**Background**

Small shops, workshops and home businesses pack food, parts and craft goods in plastic bags. They need a hand-operated impulse bag sealer for the bench: it welds the bag shut with a short burst of heat and needs no warm-up. We plan 60,000 a year.

**Goals**

- Close polyethylene and polypropylene bags up to 200 mm wide in one press, with a weld at least 1.5 mm wide. Film is 0.05 to 0.1 mm thick per layer.
- One seal takes no more than 4 s, cooling included. The user can set the heat for the film.
- Keep up five seals a minute on 0.05 mm polyethylene.
- One hand works it. A push of 20 to 50 N should give a seal.
- Heat starts only once the film is held, and ends by itself even if the user keeps pressing.
- The jaw opens at least 30 mm at its middle.
- The parts that wear at the hot line can be changed with a screwdriver alone.

**Constraints**

- Footprint up to 360 x 100 mm, without the cord; height at rest up to 250 mm; mass up to 2.5 kg.
- 230 V, 50 Hz, from an earthed socket, with a CEE 7/7 plug. Safety to EN 60335-1. No metal that the user can touch carries more than 25 V.
- Dry indoor benches, 10 to 35 °C.
- Works cost up to 14 euros.
- We are a small-appliance maker with our own assembly lines and toolroom. Our regular suppliers cover sheet metal, castings, turned and milled parts, plastics, rubber, extrusions, wire goods, wound components, electronics, plating, painting, printing and catalogue hardware.

The designer's answer:

**What the hand and the film ask for**

1. **Lever and loads.** The knob sits 249.5 mm from the hinge and the pressing bar's pivot 135.5 mm, a ratio of 1.84. The worst push, 50 N, puts 50 × 1.84 = 92 N on the jaw and pulls the hinge up with 92 − 50 = 42 N. These two loads size the arm, jaw and body.

2. **Opening.** The arm rests 18° above level, which leaves 34 mm under the middle of the pad. At 16° it would be 29 mm, too little. A larger angle lengthens the stroke and gains little at the hinge end.

**Getting 160 W into a bare strip**

3. **Low voltage.** A ribbon straight on the mains would need 230²/160 = 330 Ω. At 2 mm wide and 216 mm long, stainless steel would have to be 0.0002 mm thick, and live to the touch. An isolating transformer gives 10 V instead. It is rated for short-time use and weighs 0.9 kg; a continuously rated one would take most of the 2.5 kg. Its 116 mm core lies lengthwise, since the body may be only 100 mm wide.

4. **Ribbon.** Flat stainless 304 wire, 2 × 0.15 mm, has 0.72 × 0.216/0.30 = 0.52 Ω cold and about 0.6 Ω hot: 10²/0.6 = 167 W at 17 A. Cold, it starts at 10²/0.518 = 193 W. Both are above the transformer's 160 W, so its heating has to be tested. Nickel-chromium resists oxidation better, but stainless is cheaper and enough at 235 °C. The cost limit decides.

5. **Keeping it straight.** Heated by 215 K, the ribbon grows by at most 17×10⁻⁶ × 213 × 215 = 0.8 mm. A phosphor bronze leaf at the rear takes this up with about 5 N and carries the current. The rear eyelet hooks over the leaf and the front one is screwed, so a screwdriver changes the ribbon.

**Landing flat before the heat starts**

6. **A rocking pressing bar.** A pad fixed to the arm lies flat at one height only. With its ends 33.5 and 237.5 mm from the hinge, 0.2 mm of film would hold the front open by 0.2 × 204/33.5 = 1.2 mm. So the pad sits in an aluminium platen that rocks on an M4 cross screw.

7. **A sprung slot.** The screw can sink 5 mm in the platen's slot against two springs. They press with 24 N together at the start and 40 N at the end. This gives the arm 2.1° of travel after the pad is flat, or 1.7 mm at the microswitch 45 mm below the hinge. The switch is set to trip 2 mm into the slot, at about 30 N on the film. The return spring then pulls with 590 N·mm and the arm's weight helps with 170, so the knob needs (30 × 135.5 + 590 − 170)/249.5 = 18 N. Springs a tenth stronger still stay just under 20 N. Wire of 0.9 mm instead of 0.8 could grip with 52 N, but no pulse would start below about 30 N on the knob. The push, and the weld at the lighter grip, have to be tested.

8. **Lever and timer.** A sprung steel lever on the hinge axis holds the arm up and works the switch. Its 1.8 mm torsion spring is preloaded by 38°, about 420 N·mm, estimated at 2.5 times the arm's weight moment. A timer board, drawn bare as yet, is then to feed the transformer through two relays in series. The first ends the pulse after 0.2 to 1.5 s, even if the arm stays down. With that one alone, a failed timer would leave only a raised arm or the transformer's thermal fuse to end the pulse. So the second opens on its own time limit, just above the longest pulse. Dial and lamp face the user at the front.

**Keeping the heat out of a plastic body**

9. **Body.** A folded steel shell needs brackets, paint and insulation under the jaw; an aluminium casting needs machining and coating. One moulding in flame-retardant ABS, 2.5 mm thick, forms the seats for jaw, hinge and transformer and insulates as well. At 60,000 a year its tool costs little per piece.

10. **Anvil.** A plain bar under the ribbon would store little heat and pass it to the ABS. I use an aluminium saddle astride the body's gable, its crown 4 mm clear of the ridge. It weighs about 57 g, so even the longest pulse, at most 193 × 1.5 = 290 J, warms it by only 290/(57 × 0.9) = 6 K. Its wings pass the heat to two stainless clamp plates and the air.

11. **Layers.** PTFE glass tape, 0.3 mm, insulates the ribbon from the anvil. A thinner 0.13 mm cloth above stops the melt from sticking. With the thicker layer below, more heat goes up into the film.

**Arm and hinge**

12. **Arm.** A ribbed ABS channel, 26 mm wide and 22.5 mm high. At the pivot it bends under 50 × 114 = 5,700 N·mm; with a section modulus near 700 mm³ that is 8 MPa, about half of what ABS bears for many loads. The pivot hole raises the stress at its edge; that peak has to be worked out.

13. **Hinge.** A 2 mm steel bracket is keyed on the body's lug and screwed down. A 4.9 mm pin runs in a brass tube pressed through the arm. The arm lifts off its lever and swings back to 109°, where it stays by itself and leaves the jaw free for service.

**How the pieces are made**

- Body, arm, knobs, timer cover and switch carrier: injection moulded, with draft and coring. The body's slanted pilot holes are drilled in a jig.
- Platen and anvil: aluminium extrusions, each of one section, sawn and then milled or drilled. Pad: silicone profile, cut to length.
- Bracket, switch lever, clamp plates and tension leaf: progressive dies, which ask for bend radii that suit the sheet.
- Bottom cover, straps and washers: blanked flat.
- Timer board: FR4, etched, placed and soldered.
- Pin: cold headed. Hinge tube: brass, sawn and reamed. Springs: coiled. Ribbon: cut and bent. Tape, cloth and label: die-cut.
- Bought: transformer, microswitch, potentiometer, lamp, cord set, eyelets, terminals, tab sleeves, feet and fasteners.

**Order of assembly**

1. Melt the inserts into the body. Lay on the anvil; fit the hinge bracket and tension leaf. Draw the cord in long, connect its live core and the second lead to the microswitch, sleeve both tabs and screw the switch to its carrier. Fit the carrier, draw the cord back and snap in its bush.
2. Stick on the tape, hook in the ribbon and tighten the front terminal.
3. Lay the cloth and screw down both clamp plates, which also hold the anvil.
4. Strap in the transformer.
5. Build the arm: knob, lever, return spring, brass tube, washers, platen springs, platen, pivot screw, pad.
6. Set the arm in the bracket, push in the pin and clip it. Slide the carrier until the switch trips 2 mm into the slot.
7. Fit the timer module and connect the other leads; then fit the bottom cover, feet and label. Test earth, insulation, pulse time, the second relay's limit and a sample seal.

**Check against the brief**

- Bag width 200 mm: to be tested at the edges. The pad is 204 mm long and lies wholly over the ribbon, but the platen behind it is 198 mm long, so the outer 1 mm of a full-width bag is pressed by silicone alone.
- Weld width: to be tested on samples; the ribbon is 2 mm wide.
- Film: missed as yet for 0.1 mm polypropylene, otherwise to be tested. I estimate 160 °C at the weld with 0.1 mm film and the longest pulse, which is marginal for polypropylene. The longest pulse must grow as the 4 s allow, but only on a cool jaw: from 70 °C, the ribbon's 215 K rise would already end at 285 °C, and the tape is good to 260 °C. How far it can grow has to be tested.
- Seal within 4 s: not shown yet. 1.5 s of heat and an assumed 1 s of cooling make 2.5 s, but 0.1 mm polypropylene needs a longer pulse, and the cooling has to be timed on samples. If cooling grows in step, the longest pulse can reach 4 × 1.5/2.5 = 2.4 s.
- Adjustable heat: met by layout, with the dial; its circuit is still to be drawn and tested. Its lowest third suits only very thin film or a warm jaw.
- Five seals a minute: to be tested; the anvil should settle at 60 to 70 °C.
- One hand: met by layout. One push on the knob grips the film and starts the pulse, and the return spring lifts the arm.
- Push of 20 to 50 N: open. By calculation 18 N starts the pulse, or 19.8 N with springs a tenth stronger, both without friction and the microswitch's own force. Push and weld to be tested; if it takes over 20 N, the switch must trip earlier in the slot.
- Heat only on held film, ending by itself: missed with the arm swung back, when a finger on the lever could start a pulse; met by layout in normal use, but the timer's circuit, which is to end the pulse, is still to be drawn and tested. A reed switch in the relays' coil circuit, closed only by a magnet in the lowered arm, must block that pulse. Where the two can sit, so that the transformer's stray field doesn't work the reed, has to be worked out and tried.
- Opening 30 mm at the middle: met, 34 mm. At the hinge end it is only 3.5 mm.
- Screwdriver service: no other tool is needed, but the reach is to be tested. The rear eyelet is hooked on between the switch lever's legs, 16.6 mm apart, which is tight for fingers.
- Size: met; 325 mm long, 83 mm wide at the cord bush, 226 mm high.
- Mass: estimated at 1.8 kg; to be weighed.
- Room of 10 to 35 °C: to be tested at both ends. From 35 °C the longest pulse would end at 35 + 215 = 250 °C, close to the tape's 260 °C; from 10 °C the weld stays cooler.
- Supply and plug: met. Bare metal under 25 V: met, 10 V.
- EN 60335-1: missed as it stands, since the jaw has no temperature sensor, the timer has no circuit and a finger can start a pulse; to be tested once all three are cured.
- Works cost: not costed; the parts and assembly have to be added up against the 14 euros before release. Moulded body, stainless ribbon and blanked sheet parts serve it.

Trade-offs I accept, save where something must change:

- The longest pulse every 10 s without a break could bring the anvil to the softening point of ABS. A temperature sensor there, with reinforced insulation from the mains, must shorten the pulse as the jaw warms and hold the relays off before that point, which slows such work. Its seat, insulation and cut-off temperature have to be worked out.
- There is no sensor at the jaw yet, so if the timer fails the second relay ends the pulse by time alone, however warm the jaw is.
- The rear eyelet is hooked, not screwed.
- The lever's opening lets spills in. The switch carrier roofs the microswitch, but drops could still run round it to bare live tabs, so a PVC sleeve covers each tab. The insulation has to be tested after a spill.
- The clamp plates overlap the cloth by only about 3 mm.
- Forcing the swung-back arm with 50 N would give an estimated 29 MPa near the hinge, too much to repeat. This stays open: the arm must get thicker there, or a stop farther from the hinge.

**Stray heat: not yet cured**

The longer pulse, the reed switch with its magnet, the jaw's temperature sensor and the timer's circuit with both relays are not in the model that follows. All four hold up its release: the pulse for the brief, the others for safety.

design.py (build123d, millimetres) builds the pieces and their assembly, and ends with product, the parts list, where each made piece names the folder of its shop programs. Its other words: bodies: what moves as one, the first standing still; joins: how the copies of a body hold; joints: a tree, each at 0 in the pose drawn; after: joints that move first; holds_by: the pair that keeps a setting, or hand, or load; stops: copies that meet at the end of a range; followers: pushed along until they touch; springs: their two ends; cables: drawn only; order: each copy with the way it comes from, and how far; show: about six seconds of the product at work; yearly: how many are made in a year; spec: the ratings, loads, sizes and flows of such a product; turn: leaves its place by turning. Part 1 of 2:

FILE: design.py
"""Hand impulse bag sealer, 200 mm seal, 230 V, 160 W."""
from functools import cache
from math import asin, atan2, cos, degrees, radians, sin, tan

from build123d import *


# Body
BODY_L, BODY_W = 305, 80  # over the foot lip
FOOT_H, LIP_Z, SHOULDER_Z, CREASE_Z, TOP_Z = 6, 14, 61, 63.5, 90
LIP, WALL, DRAFT, FRONT_DRAFT, SLOPE, CORNER_R = 2, 2.5, 3, 4.5, 45, 5
SEAT_W, SEAT_X, SEAT_LEAN = 44, -106, 22  # hinge seat: top width, foot and lean of its front
RIB_T, BOSS_D, BOSS_DEPTH, PILOT_D, SCREW_HOLE = 1.4, 6, 9, 2.3, 3.4  # for 2.9 mm tapping screws
FOOT_X, FOOT_Y, FOOT_SEAT = 146, 33, 2.2
FEET = [(i * FOOT_X, j * FOOT_Y) for i in (-1, 1) for j in (-1, 1)]
OPENING_X, OPENING_W = -118.5, 22  # for the switch lever
WINDOW = [(27, 21, 2), (27, 62, 2), (17, 72, 2)]  # behind the timer cover
CORD_X, CORD_Y, CORD_Z = -78, 36.6, 32  # seat of the strain relief
LABEL_L, LABEL_H, LABEL_T, LABEL_X, LABEL_Z = 130, 35, 0.2, 16, 35.5
BOTTOM_L, BOTTOM_W, BOTTOM_T, BOTTOM_R = 302, 77, 1, 4
VENT_L, VENT_W, VENT_PITCH, VENTS, STUD_XY = 36, 3, 12, 8, (-80, -12)

# Lower jaw
JAW_X, ANVIL_Z = 6.5, 96
ANVIL_L, ANVIL_W, ANVIL_T, ANVIL_CROWN, ANVIL_WING, ANVIL_BEVEL = 211, 8, 1.5, 2, 5, 30  # saddle over the gable
TAPE_L, TAPE_T = 212, 0.3
CLOTH_L, CLOTH_T, CLOTH_EDGE, CLOTH_R = 214, 0.13, 7, 0.4
RIBBON_W, RIBBON_T, RIBBON_R, EYE_D, EYE_HOLE, EYE_T = 2, 0.15, 1, 6.5, 3.2, 0.5
EYE_X, EYE_NECK, SLEEVE, SLEEVE_W, SLEEVE_T = 119.5, 3.5, (2.5, 8.5), 3.4, 1  # eyelets, from the jaw's middle; their crimped sleeves, from the neck
POST_D, POST_Z, POST_WASHER, INSERT_L = 11.5, 93, 0.8, 10
CLAMP_L, CLAMP_T, CLAMP_R, CLAMP_PITCH, CLAMP_Z = 200, 0.5, 1, 120, 78.5
CLAMP_BELOW, CLAMP_ABOVE, CLAMP_LIP, CLAMP_BEND = 6, 10, 3.5, 25  # from the screws, up the shoulder
LEAF_W, LEAF_T, LEAF_R, LEAF_LEAN, TONGUE_W, TONGUE_L = 8, 0.6, 2.5, 15, 2.2, 3  # tension spring
LEAF_X, LEAF_Z, LEAF_PEG, LEAF_TAIL, LEAF_PRELOAD = -88, 72, 7.5, 11, 11

# Hinge
HINGE_X, HINGE_Z, OPEN, SWING_BACK = -130, 106.5, 18, 91
PIN_D, PIN_HOLE, PIN_L, PIN_HEAD_D, PIN_HEAD_H, GROOVE_D, GROOVE_W = 4.9, 5, 37, 8, 2, 4, 0.75
LINER_D, LINER_L, LINER_GRIP, LINER_PLAY = 6, 29.2, 0.12, 0.1
BRACKET_W, BRACKET_T, BRACKET_REAR, BRACKET_FRONT, EAR_R, EAR_TOP = 33.6, 2, -13, 11, 8.5, 6.5
BRACKET_SCREWS, BRACKET_HOLE, BRACKET_STUD = [(2, -6.8), (2, 6.8)], 4, (6.5, 0)
LUG_X, LUG_L, LUG_W = -5.5, 17, 4  # keys the bracket to the body and stops the arm's heel
WASHER_D, WASHER_T = 17, 1.5
LEVER_W, LEVER_T, LEVER_TOP, LEVER_EAR, LEVER_WEB = 19.6, 1.5, 9, 5, 2
LEG_REAR, LEG_FRONT, LONG_LEG, SHORT_LEG = 13, 21.5, 50, 32
COIL_WIRE, COIL_R, COIL_PITCH, COIL_TURNS, COIL_RISE, COIL_FALL, COIL_PRELOAD = 1.8, 4.2, 2, 6, 8, 42, 38  # return spring

# Arm and platen, from the hinge along the arm
ARM_REAR, KNOB_X, ARM_W, ARM_BOTTOM, ARM_DRAFT = -9, 249.5, 26, -6, 1.5
CROWN_X, CROWN_Z, CROWN_R = 130, 16.5, 2400
PIVOT_X, PIVOT_Z, PIVOT_HOLE, PIVOT_GRIP = 135.5, 1.5, 4.2, 24
GUIDES, GUIDE_Z, LEVER_RIB, PIVOT_BOSS, ARM_SIDE = (56, 100, 168, 200, 228), -2, 19, 8, 3.2
SIDE_L, SIDE_TAPER, ROOT_R = 266, 7, 1.25  # run-out of the arm's thicker sides, and the root of the lever's rib
PLATEN_L, PLATEN_TILT, PLATEN_TOP, PLATEN_FLOOR, PLATEN_BOTTOM = 198, 0.8, 4.8, -12, -18.2
OVERTRAVEL, SLOT_W, RELIEF_L, RELIEF_H = 5, 4.3, 45, 5  # the platen's slot, and the slope that clears the arm's roof
WEB_W, CHANNEL_W, PLATEN_T, PAD_W, PAD_L, PAD_FACE = 10, 16, 1.4, 10, 204, -20.5
PAD_PLAY, PAD_LIP, PAD_DROOP = 0.15, 1, 0.15
SPRING_X, SPRING_D, SPRING_WIRE, SPRING_COILS, SPRING_L, SPRING_FREE = (-45, 45), 6.6, 0.8, 13, 23, 30.3  # 12 N each, and 15 N where the switch trips
KNOB_D, KNOB_H, KNOB_CROWN, KNOB_RIM, KNOB_EDGE, STEM_D = 46.5, 29, 5.5, 20, 1, 19

# Electrical parts
CORE_L, CORE_W, CORE_H, CORE_Z, WINDING_H, STRAP_X, STRAP_Y = 116, 48, 20, 36, 12, 52, 28
STRAP_L, STRAP_W, STRAP_T, STRAP_DRAW, WINDING_L, EARTH_TAG = 66, 10, 1.5, 0.4, 88, (-CORE_L / 2, -14, -CORE_H / 2)
SWITCH_X, SWITCH_Z, SWITCH_T = -125, 67, 10.3
SWITCH_HOLES, SWITCH_HINGE = [(-11.1, 5.15), (11.1, -5.15)], (-11.5, 8.2, SWITCH_T / 2)  # V3 microswitch
CARRIER_X, CARRIER_Y, CARRIER_T, CARRIER_SKIRT, CARRIER_BOSS = (-15.5, 8.3), (-26, 24), 2, 10, 7
CARRIER_SCREWS, CARRIER_ADJUST = [(-10, -19.5), (-10, 19.5)], 1.5
RING_T, STUD_D, NUT_H, EARTH_WASHER = 0.8, 3, 2.4, 0.5

# Timer module, across and up the front wall
COVER, COVER_T, COVER_SEAT = [(32.5, 2.5, 3), (30.5, 46.5, 5), (5, 72, 3)], 3, 1.2
COVER_SCREWS = [(-19, 7), (19, 7), (0, 65)]
DIAL_Y, DIAL_D, DIAL_H, DIAL_GAP, DIAL_TURN, TICKS, LAMP_Y, LAMP_BOSS = 24, 20, 19, 0.7, 300, 8, 52, 4.5
BOARD, BOARD_T, BOARD_POSTS, POST_H = [(26, 11, 1), (26, 47, 1), (16.5, 56.5, 1)], 1.6, [(-22, 34), (22, 34)], 16
BOARD_PADS = {"live": (-21.5, 16.5), "neutral": (-13.6, 16.5), "common": (-4, 16.5), "primary": (3.9, 16.5), "dial": (-2, 54), "lamp": (19.5, 45.3)}
LEAD_PITCH = 3.6

LOW = (Align.CENTER, Align.CENTER, Align.MIN)
HIGH = (Align.CENTER, Align.CENTER, Align.MAX)
FLIP = Rot(180, 0, 0)


def lean(z, draft=DRAFT):
    """How far the body's walls have leaned in at this height."""
    return (z - LIP_Z) * tan(radians(draft))


def shoulder_y(z):
    return BODY_W / 2 - LIP - lean(SHOULDER_Z) - (z - SHOULDER_Z) / tan(radians(SLOPE))


END_X, SIDE_Y = BODY_L / 2 - LIP, BODY_W / 2 - LIP
WINDOW_X = END_X - WALL - lean(WINDOW[-1][1], FRONT_DRAFT)
HOOK_X, POST_X = JAW_X - EYE_X, JAW_X + EYE_X
RIBBON_Z = ANVIL_Z + TAPE_T
SEAL_Z = RIBBON_Z + RIBBON_T + CLOTH_T
EYE_Z = POST_Z + POST_WASHER
GROOVE_Z = BRACKET_W + 0.4
# The pad lies flat at GRIP. From there to SHUT the pivot sinks in its slot against the platen springs, and only then the switch trips.
GRIP, SHUT = (degrees(asin((SEAL_Z - PAD_FACE - HINGE_Z - PIVOT_Z - sunk) / PIVOT_X)) - OPEN for sunk in (0, OVERTRAVEL))
LEVEL = OPEN - PLATEN_TILT  # added to the arm's angle, the platen's rock when it lies flat
LAND = GRIP + (LEVEL + GRIP) * PAD_L / 2 / PIVOT_X  # the pad's rear end touches

HINGE = Pos(HINGE_X, 0, HINGE_Z)
ARM = HINGE * Rot(0, -OPEN, 0)
HEEL = ARM * Rot(0, -SWING_BACK, 0) * Pos(ARM_REAR, 0, ARM_BOTTOM) * Rot(0, ARM_DRAFT, 0) * Plane.YZ.location
PLATEN = Pos(PIVOT_X, 0, PIVOT_Z) * Rot(0, PLATEN_TILT, 0)
KNOB = Pos(CROWN_X, 0, CROWN_Z - CROWN_R) * Rot(0, degrees(asin((KNOB_X - CROWN_X) / CROWN_R)), 0) * Pos(0, 0, CROWN_R)
SHOULDERS = [Pos(JAW_X, 0, 0) * Rot(0, 0, turn) * Pos(0, -shoulder_y(CLAMP_Z), CLAMP_Z) * Rot(SLOPE, 0, 0) for turn in (0, 180)]
CLAMP_SCREWS = [shoulder * Pos(s * CLAMP_PITCH / 2, 0, 0) for shoulder in SHOULDERS for s in (-1, 1)]
STRAP_SCREWS = [(JAW_X + i * STRAP_X, j * STRAP_Y) for i in (-1, 1) for j in (-1, 1)]
FRONT = Pos(END_X, 0, LIP_Z) * Rot(0, -FRONT_DRAFT, 0) * Plane.YZ.location
DIAL = FRONT * Pos(0, DIAL_Y, 0) * Rot(0, 0, 180)
CARRIER = Pos(SWITCH_X, 0, SWITCH_Z)
SWITCH = CARRIER * Pos(0, 0, -SWITCH_T) * Rot(0, 0, -90)
TAB_SLEEVES = [SWITCH * Pos(-9, -7.95, SWITCH_T / 2) * Rot(0, 0, -90), SWITCH * Pos(13.9, -1.5, SWITCH_T / 2)]  # from the roots of the switch's tabs
BUSH = Pos(CORD_X, CORD_Y, CORD_Z) * Rot(-90, 0, 0)


def outline(corners):
    """A face through corners (x, y, radius)."""
    with BuildSketch() as sketch:
        with BuildLine():
            FilletPolyline([c[:2] for c in corners], radius=[c[2] for c in corners], close=True)
        make_face()
    face = sketch.face()
    return face if face.normal_at().Z > 0 else -face


def symmetric(half):
    return outline(half + [(-x, y, r) for x, y, r in reversed(half)])


def folded(path, t, r):
    """The section of a sheet t thick whose middle follows path, with inside radius r."""
    with BuildSketch() as sketch:
        with BuildLine():
            FilletPolyline(path, radius=r + t / 2)
        trace(line_width=t)
    return sketch.sketch


def boss(places, z, d, height=60, taper=0.5):
    """Bosses that hang from the roof and end at z."""
    with BuildPart() as bosses:
        with Locations(*[(x, y, z) for x, y in places]):
            Cone(d / 2, d / 2 + height * tan(radians(taper)), height, align=LOW)
    return bosses.part


def cored(d, depth):
    """A moulded hole, d at its mouth, with draft."""
    with BuildPart() as hole:
        Cone(d / 2, d / 2 - depth * tan(radians(0.6)), depth, align=LOW)
    return hole.part


@cache
def hull(inset):
    """The body's gabled shape with its hinge seat: outside, or one wall further in."""
    low = FOOT_H - inset
    with BuildPart() as shape:
        with BuildSketch(Plane.YZ):
            add(symmetric([(SIDE_Y - lean(low), low, 0), (SIDE_Y - lean(CREASE_Z), CREASE_Z, 8), (SEAT_W / 2, TOP_Z, 6)]))
            offset(amount=-inset)
        extrude(amount=BODY_L, both=True)
        with BuildSketch(Plane.XZ):
            add(outline([(END_X - inset - lean(z, FRONT_DRAFT), z, 0) for z in (0, TOP_Z + 1)] + [(lean(z) + inset - END_X, z, 0) for z in (TOP_Z + 1, 0)]))
        extrude(amount=BODY_W, both=True, mode=Mode.INTERSECT)
        fillet([e for e in shape.edges() if abs(e.center().X) > SIDE_Y and e.center().Z > LIP_Z], CORNER_R - inset)
        with BuildPart(mode=Mode.PRIVATE) as shoulder:
            with BuildSketch(Plane.YZ):
                add(outline([(shoulder_y(z), z, 0) for z in (SHOULDER_Z - 15, TOP_Z + 2)] + [(BODY_W, TOP_Z + 2, 0)]))
                offset(amount=inset, kind=Kind.INTERSECTION)
            extrude(amount=BODY_L, both=True)
            front = Plane(Pos(SEAT_X, 0, SHOULDER_Z) * Rot(0, 90 - SEAT_LEAN, 0)).offset(-inset)
            split(bisect_by=front)
            fillet(shoulder.faces().sort_by(Axis.X)[0].edges().sort_by(Axis.Y)[0], 3 + inset)
        add([shoulder.part, shoulder.part.mirror(Plane.XZ)], mode=Mode.SUBTRACT)
        if not inset:
            sharp = [e for e in shape.edges() if e.center().Z > LIP_Z and is_sharp(shape.part, e)]
            fillet(sharp, 2.5)
    return shape.part


def is_sharp(part, edge):
    a, b = [f.normal_at(edge @ 0.5) for f in part.faces() if edge in f.edges()]
    return a.get_angle(b) > 2


@cache
def body_room():
    """The hollow of the body, with the rebate for the bottom cover."""
    with BuildPart() as room:
        add(hull(WALL))
        with BuildSketch(Plane.XY.offset(FOOT_H)):
            RectangleRounded(BODY_L - 2 * WALL, BODY_W - 2 * WALL, 3)
        extrude(amount=LIP_Z - WALL - FOOT_H, taper=2)
    return room.part


def lever_opening():
    """Its front face stops the switch lever."""
    with BuildPart() as opening:
        with BuildSketch(Plane.XZ):
            stop = [(HINGE_X + LEG_FRONT / cos(radians(OPEN)) + (HINGE_Z - z) * tan(radians(OPEN)), z, 0) for z in (TOP_Z - 10, TOP_Z + 1)]
            add(outline(stop + [(OPENING_X + 0.4, TOP_Z + 1, 0), (OPENING_X, TOP_Z - 10, 0)]))
        extrude(amount=OPENING_W, both=True)
        with BuildSketch(Plane.YZ):
            add(symmetric([(OPENING_W / 2 + 0.2, TOP_Z - 10, 0), (OPENING_W / 2 - 0.2, TOP_Z + 1, 0)]))
        extrude(amount=-BODY_L, mode=Mode.INTERSECT)
    return opening.part


def window():
    with BuildPart() as room:
        with BuildSketch(Plane.YZ.offset(WINDOW_X)):
            add(symmetric(WINDOW))
        extrude(amount=40, taper=-1)
    return room.part


def cord_hole():
    """12 x 10.8 for the strain relief bush, with a flat seat."""
    with BuildPart() as hole:
        with BuildSketch(Plane(BUSH)):
            Circle(6)
            Rectangle(12, 10.8, mode=Mode.INTERSECT)
        extrude(amount=-3)
        with Locations(BUSH):
            Cone(8, 9, 40, align=LOW)
    return hole.part


@cache
def body_moulding():
    carrier_screws = [(SWITCH_X + x, y) for x, y in CARRIER_SCREWS]
    bracket_screws = [(HINGE_X + x, y) for x, y in BRACKET_SCREWS]
    with BuildPart() as inside:  # bosses and ribs
        with BuildSketch(Plane.XY.offset(FOOT_H + BOTTOM_T)):
            with GridLocations(2 * (FOOT_X + 7), 2 * (FOOT_Y + 7), 2, 2):
                RectangleRounded(14 + BOSS_D, 14 + BOSS_D, BOSS_D / 2)
        extrude(amount=TOP_Z, taper=-0.5)
        for z, y, width in ((CORE_Z + CORE_H, 0, BODY_W), *[(CORE_Z + STRAP_DRAW, s * (CORE_W / 2 + 10.4), 20) for s in (-1, 1)]):
            with BuildSketch(Plane.XY.offset(z)):
                with Locations(*[(JAW_X + s * STRAP_X, y) for s in (-1, 1)]):
                    Rectangle(RIB_T + 2 * (z - CORE_Z) * tan(radians(0.5)), width)
            extrude(amount=TOP_Z - z, taper=-0.5)
        for z, start in ((CORE_Z + CORE_H, STRAP_X), (CORE_Z + CORE_H / 2, CORE_L / 2 + 0.4)):  # end stops of the transformer's core
            length = CORE_L / 2 + 15 - start
            with BuildSketch(Plane.XY.offset(z)):
                with Locations((JAW_X, 0)), GridLocations(2 * start + length, 10, 2, 2):
                    Rectangle(length, RIB_T + 2 * (z - CORE_Z - CORE_H / 2) * tan(radians(0.5)))
            extrude(amount=TOP_Z - z, taper=-0.5)
        add(boss(STRAP_SCREWS, CORE_Z + STRAP_DRAW, BOSS_D))  # short of the core, so that the straps spring on it
        add(boss(carrier_screws, SWITCH_Z + CARRIER_T, BOSS_D))
        add(boss(bracket_screws, TOP_Z - 12, 7))
        add(boss([(LEAF_X, 0)], LEAF_Z, 8))
        add(boss([(POST_X, 0)], POST_Z - INSERT_L, 8))
        add(boss([(LEAF_X + LEAF_PEG, 0)], LEAF_Z - 2, 3))
        for place in CLAMP_SCREWS:
            with BuildSketch(Plane(place).offset(-BOSS_DEPTH)):
                Rectangle(BOSS_D, BOSS_D)
            extrude(amount=BOSS_DEPTH, taper=-1)
            x, y, z = (place * Pos(0, BOSS_D / 2, -BOSS_DEPTH)).position
            with BuildSketch(Pos(x, (y + place.position.Y) / 2, z)):
                Rectangle(BOSS_D, abs(y - place.position.Y))
            extrude(amount=15, taper=-1)  # filled up to the roof, so that the core draws
        with BuildSketch(Plane(FRONT).offset(-BOSS_DEPTH)):
            with Locations((0, COVER_SCREWS[-1][1] - BOSS_D / 2)):
                Trapezoid(BOSS_D, 20, 91, align=(Align.CENTER, Align.MIN))
        extrude(amount=10)
    with BuildPart() as body:
        add(hull(0))
        with BuildSketch(Plane.XY.offset(FOOT_H)):
            RectangleRounded(BODY_L, BODY_W, 5.5)
        lip = extrude(amount=LIP_Z - FOOT_H, taper=1.5, mode=Mode.PRIVATE)
        add(lip.fillet(1.2, lip.edges().group_by(Axis.Z)[-1]))
        with Locations((POST_X, 0, TOP_Z - WALL)):
            Cone(POST_D / 2 + 0.5, POST_D / 2 - 0.5, POST_Z - TOP_Z + WALL, align=LOW)
        fillet(body.edges().group_by(Axis.Z)[-1], 0.8)
        add(body_room() - inside.part, mode=Mode.SUBTRACT)
        with BuildSketch(Plane.XY.offset(FOOT_H)):
            RectangleRounded(BOTTOM_L + 0.6, BOTTOM_W + 0.6, BOTTOM_R + 0.3)
        extrude(amount=BOTTOM_T, mode=Mode.SUBTRACT)
        with BuildSketch(Pos(HINGE_X + LUG_X, 0, TOP_Z)):
            SlotOverall(LUG_L, LUG_W, rotation=90)
        add(extrude(amount=8, taper=0.5, mode=Mode.PRIVATE).split(Plane(HEEL), Keep.BOTTOM))
        add([lever_opening(), window(), cord_hole()], mode=Mode.SUBTRACT)
        for y, v in COVER_SCREWS[:2]:
            with BuildSketch(Plane.YZ.offset(WINDOW_X)):
                with Locations((y, LIP_Z + v)):
                    Circle(BOSS_D / 2)
            add(extrude(amount=10, mode=Mode.PRIVATE).split(Plane(FRONT), Keep.BOTTOM))
        for places, z, d, depth in ((FEET, FOOT_H, 2.4, 14), (STRAP_SCREWS, CORE_Z, 2.4, 14), (carrier_screws, SWITCH_Z + CARRIER_T, 2.4, 12), (bracket_screws, TOP_Z - 12, 2.9, 12),
                                    ([(LEAF_X, 0)], LEAF_Z, 4, 13), ([(POST_X, 0)], POST_Z - INSERT_L, 4, INSERT_L),
                                    ([(HINGE_X + BRACKET_STUD[0], BRACKET_STUD[1])], TOP_Z - WALL, SCREW_HOLE, WALL)):
            with Locations(*[(x, y, z) for x, y in places]):
                add(cored(d, depth), mode=Mode.SUBTRACT)
    return body.part


DRILLED, DRILL_DEPTH = CLAMP_SCREWS + [FRONT * Pos(*p) for p in COVER_SCREWS], 10


def make_body():
    with BuildPart() as body:
        add(body_moulding())
        with Locations(*DRILLED):
            Cylinder(PILOT_D / 2, DRILL_DEPTH, align=HIGH, mode=Mode.SUBTRACT)
    return body.part


@cache
def arm_hull(inset):
    """The crowned beam with its round nose: outside, or one wall further in."""
    nose = KNOB_X + ARM_W / 2
    with BuildPart() as beam:
        with BuildSketch(Plane.XY.offset(ARM_BOTTOM)):
            with Locations(((ARM_REAR + KNOB_X) / 2, 0)):
                Rectangle(KNOB_X - ARM_REAR, ARM_W)
            fillet(vertices().group_by(Axis.X)[0], 4)
            with Locations((KNOB_X, 0)):
                Circle(ARM_W / 2)
            offset(amount=-inset)
        extrude(amount=30, taper=ARM_DRAFT)
        with Locations(Pos(CROWN_X, 0, CROWN_Z - CROWN_R) * Rot(90, 0, 0)):
            Cylinder(CROWN_R - inset, nose, mode=Mode.INTERSECT)
        fillet(beam.faces().sort_by(Axis.Z)[-1].edges(), 0.4 if inset else 2.5)
    return beam.part


def arm_cross_holes():
    """Hinge and pivot holes of the near wall, with the seat of the screw's head or nut."""
    with BuildPart() as holes:
        with Locations(Plane.XZ.offset(PIVOT_GRIP / 2)):
            with Locations((0, 0, -WALL)):
                Cylinder((LINER_D - LINER_GRIP) / 2, 15, align=LOW)
            with Locations((PIVOT_X, PIVOT_Z)):
                Cylinder(PIVOT_HOLE / 2, (PIVOT_GRIP - WEB_W) / 2, align=HIGH)
                Cone(4.3, 4.6, 12, align=LOW)
    return holes.part

def make_arm():
    with BuildPart() as inside:  # ribs and spring pegs
        for x, z, width in ((LEVER_RIB, LEVER_TOP, LEVER_W - 4 * LEVER_T), *[(x, GUIDE_Z, ARM_W) for x in GUIDES]):
            with BuildSketch(Plane.XY.offset(z)):
                with Locations((x, 0)):
                    SlotOverall(width, RIB_T, rotation=90)
            extrude(amount=20, taper=-0.5)
        with BuildSketch(Plane.XY.offset(ARM_BOTTOM)):  # thicker sides where the hand bends the arm, tapered into the wall at both ends
            with Locations((PIVOT_X, -ARM_W / 2)):
                Trapezoid(SIDE_L, ARM_SIDE, SIDE_TAPER, align=(Align.CENTER, Align.MIN))
            mirror(about=Plane.XZ)
        extrude(amount=22, taper=-ARM_DRAFT)
        with Locations((ARM_REAR, 0, LEVER_TOP)):
            Box(18, ARM_W, WALL, align=LOW)  # thicker heel, the stop when the arm swings back
        with BuildSketch(Plane.XY.offset(ARM_BOTTOM + 2.5)):
            with Locations((PIVOT_X, 0)):
                Rectangle(PIVOT_BOSS, ARM_W)
                with GridLocations(0, 17, 1, 2):
                    Rectangle(PIVOT_BOSS - 2 * RIB_T, 2.4, mode=Mode.SUBTRACT)  # cored out
        extrude(amount=20, taper=-0.5)
        with BuildSketch(Plane.YZ.offset(GUIDES[0] - 5)):
            add(symmetric([(WEB_W / 2 + 0.4, ARM_BOTTOM, 0), (WEB_W / 2 + 0.2, CROWN_Z, 0)]))
        extrude(amount=GUIDES[-1] - GUIDES[0] + 10, mode=Mode.SUBTRACT)
        with Locations(*[PLATEN * Pos(x, 0, PLATEN_FLOOR + SPRING_L) for x in SPRING_X]):
            Cone(3.3, 3.5, 5, align=LOW)
            Cone(1.5, 2.1, 14, align=HIGH)
    with BuildPart() as arm:
        add(arm_hull(0))
        add(arm_hull(WALL) - inside.part, mode=Mode.SUBTRACT)
        fillet([e for e in arm.edges() if abs(e.center().X - LEVER_RIB) < RIB_T and e.center().Z > LEVER_TOP + 2], ROOT_R)
        add(arm_notch(), mode=Mode.SUBTRACT)
        add([arm_cross_holes(), arm_cross_holes().mirror(Plane.XZ)], mode=Mode.SUBTRACT)
        with Locations((KNOB_X, 0, 0)):
            Cylinder(2.3, 20, align=LOW, mode=Mode.SUBTRACT)
    return arm.part


def arm_notch():
    """The open rear end, which clears the switch lever and its spring when the arm swings back."""
    with BuildPart() as notch:
        with BuildSketch(Plane.YZ.offset(ARM_REAR - 1)):
            add(symmetric([(LEVER_W / 2 + 0.6, ARM_BOTTOM, 0), (LEVER_W / 2 + 0.25, 7, 1)]))
        extrude(amount=6)
    return notch.part


def make_press_knob():
    with BuildPart() as knob:
        for inset, mode in ((0, Mode.ADD), (WALL, Mode.SUBTRACT)):
            r, top = KNOB_D / 2 - inset, KNOB_H - inset
            with BuildSketch(Plane.XZ):
                with BuildLine():
                    TangentArc((0, top), (r - 0.2, top - KNOB_CROWN * r / (KNOB_D / 2)), tangent=(1, 0))
                    Polyline((0, top), (0, KNOB_RIM), (r, KNOB_RIM), (r - 0.2, top - KNOB_CROWN * r / (KNOB_D / 2)))
                make_face()
                fillet(vertices().sort_by(Axis.X)[-2], 5 - inset)
            revolve(mode=mode)
        fillet(knob.edges().group_by(Axis.Z)[0], KNOB_EDGE)
        with BuildSketch():
            Circle(STEM_D / 2 - 0.15)
            Circle(STEM_D / 2 - 2.2, mode=Mode.SUBTRACT)
            Circle(4)
            Rectangle(STEM_D - 2, RIB_T)
            Rectangle(RIB_T, STEM_D - 2)
        extrude(amount=KNOB_H - 2, taper=-0.7)
        add(cored(3.5, KNOB_H - WALL), mode=Mode.SUBTRACT)
    return knob.part


def platen_section():
    slot = CHANNEL_W / 2 - PLATEN_T
    roof, lip = PLATEN_FLOOR - PLATEN_T, PLATEN_BOTTOM + PLATEN_T
    return symmetric([(WEB_W / 2 - PLATEN_T, PLATEN_FLOOR, 0.4), (WEB_W / 2 - PLATEN_T, PLATEN_TOP, 0.4), (WEB_W / 2, PLATEN_TOP, 0.4),
                      (WEB_W / 2, PLATEN_FLOOR, 0.4), (CHANNEL_W / 2, PLATEN_FLOOR, 0.5), (CHANNEL_W / 2, PLATEN_BOTTOM, 0.6),
                      (PAD_W / 2, PLATEN_BOTTOM, 0.4), (PAD_W / 2, lip, 0.4), (slot, lip, 0.4), (slot, roof, 0.4)])


SLOT_L = OVERTRAVEL + 4  # for the M4 pivot screw
RELIEF = [(-PLATEN_L / 2, PLATEN_TOP - RELIEF_H), (RELIEF_L - PLATEN_L / 2, PLATEN_TOP)]


def make_platen():
    with BuildPart() as platen:
        with BuildSketch(Plane.YZ):
            add(platen_section())
        extrude(amount=PLATEN_L / 2, both=True)
        with BuildSketch(Plane.XZ):
            with Locations((0, -OVERTRAVEL / 2)):
                SlotOverall(SLOT_L, SLOT_W, rotation=90)
            Polygon(*RELIEF, (-PLATEN_L / 2, PLATEN_TOP), align=None)
        extrude(amount=CHANNEL_W, both=True, mode=Mode.SUBTRACT)
    return platen.part


def pad_section():
    """It slides into the platen with play. Two thin lips droop on the platen's ledges and keep it up against the roof."""
    tip, neck, ledge = CHANNEL_W / 2 - PLATEN_T - PAD_PLAY, PAD_W / 2 - PAD_PLAY, PLATEN_BOTTOM + PLATEN_T
    root, edge = ledge + 0.4, ledge - PAD_DROOP
    return symmetric([(neck, PLATEN_FLOOR - PLATEN_T, 0.4), (neck, root + PAD_LIP, 0.2), (tip, edge + PAD_LIP, 0.3), (tip, edge, 0), (neck, root, 0.2), (neck, PAD_FACE, 0.4)])


def make_pad():
    with BuildPart() as pad:
        with BuildSketch(Plane.YZ):
            add(pad_section())
        extrude(amount=PAD_L / 2, both=True)
    return pad.part


def bracket_ear(hole=PIN_HOLE):
    """One ear, about the hinge axis."""
    base = TOP_Z - HINGE_Z
    waist = base + 2.5 * BRACKET_T
    with BuildSketch() as ear:
        add(outline([(BRACKET_REAR, base, 0), (BRACKET_FRONT, base, 0), (BRACKET_FRONT, waist, 0), (BRACKET_FRONT - 1, EAR_TOP, EAR_R),
                     (BRACKET_REAR + 6, EAR_TOP, EAR_R), (BRACKET_REAR, waist, 2)]))
        Circle(hole / 2, mode=Mode.SUBTRACT)
    return ear.face()


def bracket_holes():
    """In the base: for the body's lug, the screws and the earth stud."""
    with BuildSketch() as holes:
        with Locations((LUG_X, 0)):
            SlotOverall(LUG_L, LUG_W, rotation=90)
        with Locations(*BRACKET_SCREWS):
            Circle(BRACKET_HOLE / 2)
        with Locations(BRACKET_STUD):
            Circle(STUD_D / 2)
    return holes.sketch


def make_hinge_bracket():
    y, z = (BRACKET_W - BRACKET_T) / 2, TOP_Z - HINGE_Z + BRACKET_T / 2
    with BuildPart() as bracket:
        with BuildSketch(Plane.YZ):
            add(folded([(-y, EAR_R), (-y, z), (y, z), (y, EAR_R)], BRACKET_T, BRACKET_T))
        extrude(amount=20, both=True)
        with BuildSketch(Plane.XZ):
            add(bracket_ear())
        extrude(amount=BRACKET_W, both=True, mode=Mode.INTERSECT)
        with BuildSketch(Plane.XY.offset(z)):
            add(bracket_holes())
        extrude(amount=BRACKET_T, both=True, mode=Mode.SUBTRACT)
    return bracket.part


def lever_cheek(leg):
    """One side of the switch lever, about the hinge axis."""
    e = LEVER_EAR
    with BuildSketch() as cheek:
        add(outline([(LEVER_WEB, LEVER_TOP, 0), (LEVER_WEB, e, 0.75), (-e, e, e - 0.5), (-e, -e, e - 0.5), (LEG_REAR, -e, 2),
                     (LEG_REAR, -leg, 2), (LEG_FRONT, -leg, 2), (LEG_FRONT, LEVER_TOP, 0)]))
        Circle((LINER_D + LINER_PLAY) / 2, mode=Mode.SUBTRACT)
    return cheek.face()


def make_switch_lever():
    y, z = (LEVER_W - LEVER_T) / 2, LEVER_TOP - LEVER_T / 2
    with BuildPart() as lever:
        for leg, way in ((LONG_LEG, 1), (SHORT_LEG, -1)):
            with BuildSketch(Plane.XZ):
                add(lever_cheek(leg))
            extrude(amount=way * LEVER_W)
        with BuildSketch(Plane.YZ):
            add(folded([(-y, -LONG_LEG), (-y, z), (y, z), (y, -LONG_LEG)], LEVER_T, LEVER_T))
        extrude(amount=30, both=True, mode=Mode.INTERSECT)
    return lever.part


def ring(outer, inner, height):
    with BuildPart() as part:
        Cylinder(outer / 2, height, align=LOW)
        Cylinder(inner / 2, height, align=LOW, mode=Mode.SUBTRACT)
    return part.part


def make_hinge_washer():
    return ring(WASHER_D, LINER_D + 2 * LINER_PLAY, WASHER_T)


def make_hinge_liner():
    return ring(LINER_D, PIN_HOLE, LINER_L)


def make_hinge_pin():
    with BuildPart() as pin:
        Cylinder(PIN_HEAD_D / 2, PIN_HEAD_H, align=HIGH)
        Cylinder(PIN_D / 2, PIN_L, align=LOW)
        chamfer([pin.edges().sort_by(Axis.Z)[k] for k in (0, -1)], 0.4)
        with Locations((0, 0, GROOVE_Z)):  # for a DIN 6799 clip, size 4
            add(ring(PIN_D + 1, GROOVE_D, GROOVE_W), mode=Mode.SUBTRACT)
    return pin.part


def coil_leg(angle, rise):
    """The length of a leg that leaves the coil at this angle to a face, rise from the pin, and touches it."""
    return (rise - (COIL_R + COIL_WIRE / 2) * cos(radians(angle))) / sin(radians(angle))


COIL_ANGLE = 360 * COIL_TURNS + 180 - COIL_FALL - OPEN - COIL_RISE
COIL_H = COIL_PITCH * COIL_ANGLE / 360
COIL_LEGS = coil_leg(COIL_FALL, HINGE_Z - TOP_Z - BRACKET_T), coil_leg(COIL_RISE, LEVER_TOP - LEVER_T)
COIL = HINGE * Rot(0, 90 + COIL_FALL, 0) * Rot(-90, 0, 0) * Pos(0, 0, -COIL_H / 2)
COIL_TIPS = Pos(COIL_R, -COIL_LEGS[0], 0), Rot(0, 0, COIL_ANGLE) * Pos(COIL_R, COIL_LEGS[1], COIL_H)


def make_return_spring():
    with BuildPart() as spring:
        with BuildLine() as path:
            coil = Helix(COIL_PITCH, COIL_H, COIL_R)
            Line(COIL_TIPS[0].position, coil @ 0)
            Line(coil @ 1, COIL_TIPS[1].position)
        with BuildSketch(Plane(COIL_TIPS[0].position, z_dir=(0, 1, 0))):
            Circle(COIL_WIRE / 2)
        sweep(path=path.wire())
    return spring.part


def make_platen_spring():
    return ring(SPRING_D, SPRING_D - 2 * SPRING_WIRE, SPRING_L)


def on_shoulder(v, lift):
    """(y, z) of a point v up the far shoulder from its screws, and lift above it."""
    return tuple((SHOULDERS[1] * Pos(0, v, lift)).position)[1:]


def anvil_section():
    """A flat crown under the ribbon, and two wings that pass its heat to the clamp plates."""
    under = ANVIL_Z - ANVIL_CROWN
    return symmetric([(ANVIL_W / 2, ANVIL_Z, 0.5), (*on_shoulder(CLAMP_ABOVE + 0.3, ANVIL_T), 0), (*on_shoulder(-ANVIL_WING, ANVIL_T), 0.5),
                      (*on_shoulder(-ANVIL_WING, 0), 0.5), (shoulder_y(under), under, 1)])


def make_anvil():
    with BuildPart() as anvil:
        with BuildSketch(Plane.YZ):
            add(anvil_section())
        extrude(amount=ANVIL_L / 2, both=True)
        with BuildSketch(Plane.XZ):  # sawn on a slant, so that the wings end under the clamp plates
            add(symmetric([(ANVIL_L / 2 + (z - ANVIL_Z) * tan(radians(ANVIL_BEVEL)), z, 0) for z in (SHOULDER_Z, SEAL_Z)]))
        extrude(amount=BODY_W, both=True, mode=Mode.INTERSECT)
        with Locations(*[Pos(-JAW_X, 0, 0) * place for place in CLAMP_SCREWS]):
            Cylinder(SCREW_HOLE / 2, 3 * ANVIL_T, mode=Mode.SUBTRACT)
    return anvil.part


def make_tape():
    with BuildPart() as tape:
        Box(TAPE_L, ANVIL_W, TAPE_T, align=LOW)
    return tape.part


RIBBON_KNEE = TAPE_L / 2 + 0.3, RIBBON_Z + RIBBON_T / 2
EYE_SLOPE = degrees(atan2(RIBBON_KNEE[1] - EYE_Z - EYE_T / 2, EYE_X - EYE_NECK - RIBBON_KNEE[0]))
NECK = Pos(-EYE_NECK, 0, EYE_T / 2) * Rot(0, 0, 180) * Rot(0, -EYE_SLOPE, 0)
EYELETS = [Pos(JAW_X, 0, 0) * Rot(0, 0, turn) * Pos(EYE_X, 0, EYE_Z) for turn in (0, 180)]
RIBBON_END = tuple((Pos(EYE_X, 0, EYE_Z) * NECK * Pos(SLEEVE[0] + 1, 0, 0)).position)[::2]
RIBBON_PATH = [(-x, z) for x, z in (RIBBON_END, RIBBON_KNEE)] + [RIBBON_KNEE, RIBBON_END]


def make_element():
    with BuildPart() as element:
        with BuildSketch(Plane.XZ):
            add(folded(RIBBON_PATH, RIBBON_T, RIBBON_R))
        extrude(amount=RIBBON_W / 2, both=True)
    return element.part


CLOTH_SIDE = [on_shoulder(v, ANVIL_T + CLOTH_T / 2) for v in (CLOTH_EDGE, CLAMP_ABOVE + 0.3)] + [(ANVIL_W / 2 + 0.3, SEAL_Z - CLOTH_T / 2)]
CLOTH_PATH = [(-y, z) for y, z in CLOTH_SIDE] + CLOTH_SIDE[::-1]


def make_cloth():
    with BuildPart() as cloth:
        with BuildSketch(Plane.YZ):
            add(folded(CLOTH_PATH, CLOTH_T, CLOTH_R))
        extrude(amount=CLOTH_L / 2, both=True)
    return cloth.part


CLAMP_PATH = [(-CLAMP_BELOW, CLAMP_T / 2), (CLAMP_ABOVE, CLAMP_T / 2), (CLAMP_ABOVE + CLAMP_LIP * cos(radians(CLAMP_BEND)), CLAMP_T / 2 + CLAMP_LIP * sin(radians(CLAMP_BEND)))]


def clamp_plan(top):
    with BuildSketch() as plan:
        add(symmetric([(CLAMP_L / 2, -CLAMP_BELOW, 3), (CLAMP_L / 2, top, 1.5)]))
        with GridLocations(CLAMP_PITCH, 0, 2, 1):
            Circle(SCREW_HOLE / 2, mode=Mode.SUBTRACT)
    return plan.face()


def make_clamp_plate():
    with BuildPart() as plate:
        with BuildSketch(Plane.YZ):
            add(folded(CLAMP_PATH, CLAMP_T, CLAMP_R))
        extrude(amount=CLAMP_L / 2, both=True)
        with BuildSketch():
            add(clamp_plan(CLAMP_PATH[-1][0] + 0.1))
        extrude(amount=5, mode=Mode.INTERSECT)
    return plate.part


LEAF_RISE = (EYE_Z - LEAF_Z + LEAF_T / 2 * (1 - sin(radians(LEAF_LEAN)))) / cos(radians(LEAF_LEAN))  # up to the shoulders that carry the eye
LEAF_KNEE = HOOK_X - 0.67 - LEAF_X + LEAF_RISE * sin(radians(LEAF_LEAN))
LEAF_UP = Pos(LEAF_KNEE, 0, -LEAF_T / 2) * Rot(0, -LEAF_LEAN, 0)
LEAF_PATH = [(LEAF_TAIL, -LEAF_T / 2), (LEAF_KNEE, -LEAF_T / 2), tuple((LEAF_UP * Pos(0, 0, LEAF_RISE + TONGUE_L)).position)[::2]]


def leaf_plan(tail, shoulder):
    return symmetric([(LEAF_W / 2, tail, 1), (LEAF_W / 2, shoulder, 1), (TONGUE_W / 2, shoulder, 0.3), (TONGUE_W / 2, shoulder + TONGUE_L, 0.8)])


def make_tension_spring():
    with BuildPart() as leaf:
        with BuildSketch(Plane.XZ):
            add(folded(LEAF_PATH, LEAF_T, LEAF_R))
        extrude(amount=LEAF_W / 2, both=True)
        with BuildSketch(Plane(LEAF_UP * Plane.YZ.location)):
            add(leaf_plan(-20, LEAF_RISE))
        extrude(amount=40, both=True, mode=Mode.INTERSECT)
        fillet(leaf.edges().filter_by(Axis.Z).group_by(Axis.X)[-1], 1)
        with Locations((0, 0), (LEAF_PEG, 0)):
            Cylinder(EYE_HOLE / 2, 2 * LEAF_T, mode=Mode.SUBTRACT)
    return leaf.part


def make_switch_carrier():
    """An insulating hood that carries the microswitch and sheds what falls through the lever's opening. Its slots set the trip point."""
    (rear, front), (near, far) = CARRIER_X, CARRIER_Y
    switch_screws = [(y, -x) for x, y in SWITCH_HOLES]
    with BuildPart() as carrier:
        with BuildSketch():
            add(outline([(rear, near, 2), (front, near, 2), (front, far, 2), (rear, far, 2)]))
        extrude(amount=CARRIER_T, taper=1)
        with BuildSketch():  # skirt round the switch's tab
            add(outline([(-5, near, 0), (front, near, 2), (front, -16, 0), (front - CARRIER_T, -16, 0), (front - CARRIER_T, near + CARRIER_T, 0.5), (-5, near + CARRIER_T, 0)]))
        extrude(amount=CARRIER_SKIRT, dir=(0, 0, -1), taper=1)
        with Locations(*switch_screws):
            Cone(BOSS_D / 2, BOSS_D / 2 - 0.15, CARRIER_BOSS, align=LOW)
            add(cored(2.4, CARRIER_BOSS), mode=Mode.SUBTRACT)
        with BuildSketch():
            with Locations(*CARRIER_SCREWS):
                SlotCenterToCenter(2 * CARRIER_ADJUST, 3.1)
        extrude(amount=CARRIER_T, taper=-1, mode=Mode.SUBTRACT)
    return carrier.part


def make_strap():
    with BuildPart() as strap:
        with BuildSketch():
            RectangleRounded(STRAP_W, STRAP_L, 2)
            with GridLocations(0, 2 * STRAP_Y, 1, 2):
                Circle(SCREW_HOLE / 2, mode=Mode.SUBTRACT)
        extrude(amount=STRAP_T)
    return strap.part


def make_bottom_cover():
    with BuildPart() as cover:
        with BuildSketch():
            RectangleRounded(BOTTOM_L, BOTTOM_W, BOTTOM_R)
            with Locations(*FEET):
                Circle(SCREW_HOLE / 2, mode=Mode.SUBTRACT)
            with Locations(STUD_XY):
                Circle(STUD_D / 2, mode=Mode.SUBTRACT)
            with Locations((JAW_X, 0)), GridLocations(VENT_PITCH, 0, VENTS, 1):
                SlotOverall(VENT_L, VENT_W, rotation=90, mode=Mode.SUBTRACT)
        extrude(amount=BOTTOM_T)
    return cover.part


def make_label():
    with BuildPart() as label:
        with BuildSketch():
            RectangleRounded(LABEL_L, LABEL_H, 0.5)
        extrude(amount=LABEL_T)
    return label.part


def make_timer_cover():
    with BuildPart() as cover:
        with BuildSketch():
            add(symmetric(COVER))
        extrude(amount=COVER_T, taper=3)
        fillet(cover.edges().group_by(Axis.Z)[-1], 0.6)
        with Locations(*BOARD_POSTS):
            Cone(BOSS_D / 2, BOSS_D / 2 + 0.2, POST_H, align=HIGH)
            with Locations((0, 0, -POST_H)):
                add(cored(2.4, POST_H), mode=Mode.SUBTRACT)
        with Locations((0, LAMP_Y)):
            Cone(4, 4.2, LAMP_BOSS, align=HIGH)
            with Locations((0, 0, -LAMP_BOSS)):
                add(cored(5.25, LAMP_BOSS + COVER_T), mode=Mode.SUBTRACT)
        with Locations(*COVER_SCREWS):
            Cylinder(1.6, COVER_T, align=LOW, mode=Mode.SUBTRACT)
            with Locations((0, 0, COVER_SEAT)):
                Cylinder(3, COVER_T, align=LOW, mode=Mode.SUBTRACT)
        with Locations((0, DIAL_Y)):
            Cylinder(3.65, COVER_T, align=LOW, mode=Mode.SUBTRACT)  # M7 bush of the potentiometer
            with Locations((-7.8, 0)):
                Cylinder(1.5, 1.7, align=LOW, mode=Mode.SUBTRACT)  # and its locating tab
            with Locations((0, 0, COVER_T)), PolarLocations(DIAL_D / 2 + 3.5, TICKS, 90 - DIAL_TURN / 2, DIAL_TURN, endpoint=True):
                Box(4, 1, 0.8, mode=Mode.SUBTRACT)
    return cover.part


def splines(d):
    """The 18 teeth of a 6 mm potentiometer shaft."""
    with BuildSketch() as section:
        Circle(d / 2)
        with PolarLocations(d / 2, 18, 10):
            Rectangle(0.5, 0.4, mode=Mode.SUBTRACT)
    return section.face()


def make_timer_knob():
    with BuildPart() as knob:
        with BuildSketch():
            Circle(DIAL_D / 2)
            with PolarLocations(DIAL_D / 2 + 1, 12, 15):
                Circle(1.6, mode=Mode.SUBTRACT)
        extrude(amount=DIAL_H, taper=1.5)
        Cone(7.7, 7.2, DIAL_H - 2.5, align=LOW, mode=Mode.SUBTRACT)
        with Locations((0, 0, DIAL_H / 2)):
            Cone(4.6, 4.8, DIAL_H / 2 - 1, align=LOW)
        with BuildSketch(Plane.XY.offset(DIAL_H / 2)):
            add(splines(5.85))  # springs the split shaft together
        extrude(amount=DIAL_H / 2 - WALL, taper=0.6, mode=Mode.SUBTRACT)
        with Locations((0, -5, DIAL_H)):
            Box(1, 6, 0.8, mode=Mode.SUBTRACT)  # pointer
    return knob.part


def make_timer_board():
    with BuildPart() as board:
        with BuildSketch():
            add(symmetric(BOARD))
            with Locations(*BOARD_POSTS):
                Circle(1.6, mode=Mode.SUBTRACT)
        extrude(amount=BOARD_T)
    return board.part

# Bought parts

def make_screw(d, length):
    """Pan head with a cross recess: metric for 3 and 4, else a tapping screw."""
    head_d, head_h = {3: (5.6, 2.4), 4: (8, 3.1), 2.9: (5.5, 2.4), 3.5: (6.6, 2.9), 4.2: (8, 3.5)}[d]
    tip, point = (0.38 * d, 0.12 * d) if d in (3, 4) else (0.1 * d, 0.8 * d)
    with BuildPart() as screw:
        with BuildSketch(Plane.XZ):
            add(outline([(0, head_h, 0), (0, -length, 0), (tip, -length, 0), (d / 2, point - length, 0), (d / 2, 0, 0), (head_d / 2, 0, 0), (head_d / 2, head_h, 0.55 * head_h)]))
        revolve()
        with Locations((0, 0, head_h)), PolarLocations(0, 2, 0, 180):
            Box(0.5 * head_d, 0.2 * d, head_h, mode=Mode.SUBTRACT)
    return screw.part


def make_nut(d, flats, height, collar=0):
    with BuildPart() as nut:
        with BuildSketch():
            RegularPolygon(flats / 2, 6, major_radius=False)
        extrude(amount=height)
        if collar:
            Cylinder(flats / 2 - 0.2, height + collar, align=LOW)
        Cylinder(d / 2, height + collar, align=LOW, mode=Mode.SUBTRACT)
    return nut.part


def make_e_clip():
    with BuildPart() as clip:
        with BuildSketch():
            Circle(4.5)
            Circle(GROOVE_D / 2, mode=Mode.SUBTRACT)
            Polygon((0, 1.4), (-5, 2.8), (-5, -2.8), (0, -1.4), align=None, mode=Mode.SUBTRACT)
            with PolarLocations(1.9, 2, -60, 240):
                Circle(1, mode=Mode.SUBTRACT)
        extrude(amount=0.7)
    return clip.part


def make_insert():
    with BuildPart() as insert:
        Cylinder(2, INSERT_L, align=HIGH)
        Cylinder(1.5, INSERT_L, align=HIGH, mode=Mode.SUBTRACT)
    return insert.part


def make_stud():
    with BuildPart() as stud:
        Cylinder(STUD_D / 2, 12, align=LOW)
    return stud.part


def make_ring_terminal():
    with BuildPart() as terminal:
        with BuildSketch():
            Circle(3)
            Rectangle(6.6, 3.4, align=(Align.MIN, Align.CENTER))
            Circle(1.6, mode=Mode.SUBTRACT)
        extrude(amount=RING_T)
        with Locations(Pos(6, 0, 2) * Rot(0, 90, 0)):
            add(ring(3.9, 2.3, 5))
    return terminal.part


def make_eyelet():
    """A ring tongue, cranked at its neck, with its sleeve crimped flat on the ribbon."""
    start, end = SLEEVE
    along = (Align.MIN, Align.CENTER, Align.CENTER)
    with BuildPart() as eyelet:
        with BuildSketch(Plane.XZ):
            add(folded([(0, EYE_T / 2), tuple(NECK.position)[::2], tuple((NECK * Pos(start, 0, 0)).position)[::2]], EYE_T, EYE_T))
        extrude(amount=SLEEVE_W / 2, both=True)
        Cylinder(EYE_D / 2, EYE_T, align=LOW)
        Cylinder(EYE_HOLE / 2, EYE_T, align=LOW, mode=Mode.SUBTRACT)
        with Locations(NECK * Pos(start, 0, 0)):
            Box(end - start, SLEEVE_W, SLEEVE_T, align=along)
            with Locations((1, 0, 0)):
                Box(end, RIBBON_W, RIBBON_T, align=along, mode=Mode.SUBTRACT)
    return eyelet.part


def make_foot():
    with BuildPart() as foot:
        Cone(5, 6, FOOT_H, align=HIGH)
        fillet(foot.edges().group_by(Axis.Z)[0], 0.8)
        Cylinder(1.65, FOOT_H, align=HIGH, mode=Mode.SUBTRACT)
        with Locations((0, 0, -FOOT_SEAT)):
            Cylinder(3.4, FOOT_H, align=HIGH, mode=Mode.SUBTRACT)
            Cylinder(4.2, 1, align=LOW, mode=Mode.SUBTRACT)
    return foot.part


def make_foot_washer():
    with BuildPart() as washer:
        with Locations((0, 0, -FOOT_SEAT)):
            add(ring(8.4, 3.3, 1))
    return washer.part


def make_transformer():
    with BuildPart() as transformer:
        with BuildSketch(Plane.XZ):
            RectangleRounded(WINDING_L, CORE_H + 2 * WINDING_H, 8)
        extrude(amount=15, both=True)
        Box(CORE_L, CORE_W, CORE_H)
        with Locations(EARTH_TAG):
            Box(0.8, 6.3, 16, align=(Align.MAX, Align.CENTER, Align.CENTER))  # welded across the laminations
    return transformer.part


def make_microswitch():
    mid = SWITCH_T / 2
    with BuildPart() as switch:
        with BuildSketch():
            RectangleRounded(27.8, 15.9, 1)
            with Locations(*SWITCH_HOLES):
                Circle(1.55, mode=Mode.SUBTRACT)
        extrude(amount=SWITCH_T)
        with Locations(SWITCH_HINGE):
            with Locations((0, 0, 1.2 - mid), (0, 0, mid - 1.2)):
                Box(3, 1.9, 2.4)
            Cylinder(0.8, SWITCH_T - 2, mode=Mode.SUBTRACT)
        with Locations(Pos(6.3, 8, mid) * Rot(90, 0, 0)):
            Cylinder(2, 12, mode=Mode.SUBTRACT)
        with Locations((-9, -11.45, mid)):
            Box(0.5, 9, 4.8)  # common
        with Locations((17.4, -1.5, mid)):
            Box(9, 0.5, 4.8)  # normally open
    return switch.part


def make_microswitch_lever():
    with BuildPart() as lever:
        with Locations(Pos(SWITCH_HINGE) * Rot(0, 0, 6.9)):
            Cylinder(0.7, SWITCH_T - 2.2)
            with Locations((13, 0.65, 0)):
                Box(26, 0.5, 4.4)
        with Locations(Pos(6.3, 10.85, SWITCH_T / 2) * Rot(90, 0, 0)):
            Cylinder(1.5, 4, align=LOW)  # plunger
    return lever.part


def make_tab_sleeve():
    """It covers one live tab of the microswitch and lets the lead in from below."""
    along = (Align.MIN, Align.CENTER, Align.CENTER)
    with BuildPart() as sleeve:
        with Locations((0.1, 0, 0)):
            Box(8.7, 4.4, 6.4, align=along)
        Box(8, 0.5, 4.8, align=along, mode=Mode.SUBTRACT)
        with Locations((6.1, 0, -2.1)):
            Cylinder(1.4, 4, align=HIGH, mode=Mode.SUBTRACT)
    return sleeve.part


def make_potentiometer():
    with BuildPart() as pot:
        Cylinder(8.25, 8.5, align=HIGH)
        Cylinder(3.5, 7, align=LOW)
        with Locations((0, -6.25, -2.6)):
            Box(14, 12.5, 1.4)
        with Locations((0, -8.75, -3.55)), GridLocations(5, 0, 3, 1):
            Box(2.2, 17.5, 0.5)  # lugs
        with Locations((7.8, 0, 0.5)):
            Box(0.9, 2.4, 2)
        with Locations((0, 0, -1.5)):
            Cylinder(3.06, 9, align=LOW, mode=Mode.SUBTRACT)
    return pot.part


def make_potentiometer_shaft():
    with BuildPart() as shaft:
        with Locations((0, 0, -1.4)):
            Cylinder(3, 14.4, align=LOW)
        with BuildSketch(Plane.XY.offset(13)):
            add(splines(6))
            Rectangle(1, 6, mode=Mode.SUBTRACT)
        extrude(amount=7)
    return shaft.part


def make_potentiometer_nut():
    with BuildPart() as nut:
        with Locations((0, 0, 2)):
            add(ring(11.6, 7.06, 0.5))
        with Locations((0, 0, 2.5)):
            add(make_nut(7.06, 10, 2))
    return nut.part


def make_lamp():
    with BuildPart() as lamp:
        Cylinder(2.5, 8.6, align=LOW)
        fillet(lamp.edges().sort_by(Axis.Z)[-1], 2.4)
        Cylinder(2.9, 1, align=LOW)
        with GridLocations(2.5, 0, 2, 1):
            Box(0.5, 0.5, 4, align=HIGH)
    return lamp.part


def make_strain_relief():
    with BuildPart() as bush:
        Cylinder(5.9, 2.5, align=HIGH)
        with Locations((0, 0, -2.5)):
            Cone(5.1, 6.5, 7.1, align=HIGH)  # snaps behind the wall
        Box(15, 10.6, 30, mode=Mode.INTERSECT)
        with BuildSketch():
            Circle(7.5)
            Rectangle(15, 13.2, mode=Mode.INTERSECT)
        extrude(amount=6.4)
        Cylinder(3.4, 30, mode=Mode.SUBTRACT)
        Box(15, 0.3, 10, align=HIGH, mode=Mode.SUBTRACT)
    return bush.part


def make_plug():
    with BuildPart() as plug:
        with BuildSketch():
            Circle(18.4)
            with GridLocations(0, 40.4, 1, 2):
                Rectangle(9, 10, mode=Mode.SUBTRACT)
        extrude(amount=17.5)
        with BuildSketch(Plane.XZ):
            add(outline([(0, 17.5, 0), (19.75, 17.5, 0), (19.75, 21.5, 0), (9, 38, 0), (6.4, 38, 0), (5, 62, 0), (3.4, 62, 0), (3.4, 122, 0), (0, 122, 0)]))
        revolve()
    return plug.part


def make_plug_contacts():
    with BuildPart() as contacts:
        with GridLocations(19, 0, 2, 1):
            Cylinder(2.4, 19, align=HIGH)
        fillet(contacts.edges().group_by(Axis.Z)[0], 1.7)
        with Locations((0, 0, 1)), GridLocations(0, 31.2, 1, 2):
            Box(5, 0.8, 16.5, align=LOW)  # earth
    return contacts.part


TRANSFORMER = Pos(JAW_X, 0, CORE_Z + CORE_H / 2)
PLUG = Pos(95, 170, 19.75) * Rot(0, -90, 0)
BOARD_AT = FRONT * Pos(0, 0, -POST_H) * Rot(0, 180, 0)
LAMP = FRONT * Pos(0, LAMP_Y, -LAMP_BOSS - 1)
STUDS = [Pos(*STUD_XY, FOOT_H), Pos(HINGE_X, 0, TOP_Z + BRACKET_T) * Pos(*BRACKET_STUD) * FLIP]  # earth of the bottom cover and of the hinge
BACK_NUTS = [STUDS[0] * Pos(0, 0, BOTTOM_T + RING_T + EARTH_WASHER), STUDS[1] * Pos(0, 0, BRACKET_T + WALL)]
RINGS = [Pos(LEAF_X, 0, LEAF_Z - LEAF_T) * Rot(180, 0, -90), Pos(POST_X, 0, POST_Z - INSERT_L) * Rot(0, 180, 0),
         *[BACK_NUTS[k] * Pos(0, 0, z) * Rot(0, 0, turn) for k, z, turn in ((0, -RING_T, 90), (0, NUT_H, 0), (0, NUT_H + RING_T, 180), (1, NUT_H, 180))]]

if __name__ == "__main__":
    short_screw, long_screw = make_screw(2.9, 9.5), make_screw(2.9, 13)
    assembly = Compound(children=[
        Pos() * make_body(),  # Body-1
        Pos(LABEL_X, lean(LABEL_Z) - SIDE_Y, LABEL_Z) * Rot(90 - DRAFT, 0, 0) * make_label(),  # Label-1
        Pos(JAW_X, 0, 0) * make_anvil(),  # Anvil-1
        Pos(JAW_X, 0, ANVIL_Z) * make_tape(),  # Lower tape-1
        Pos(JAW_X, 0, 0) * make_element(),  # Heating element-1
        *[at * make_eyelet() for at in EYELETS],  # Eyelet
        Pos(JAW_X, 0, 0) * make_cloth(),  # Cover cloth-1
        *[at * Pos(0, 0, ANVIL_T + CLOTH_T) * make_clamp_plate() for at in SHOULDERS],  # Clamp plate
        *[at * Pos(0, 0, ANVIL_T + CLOTH_T + CLAMP_T) * short_screw for at in CLAMP_SCREWS],  # Clamp screw
        Pos(LEAF_X, 0, LEAF_Z) * make_tension_spring(),  # Tension spring-1
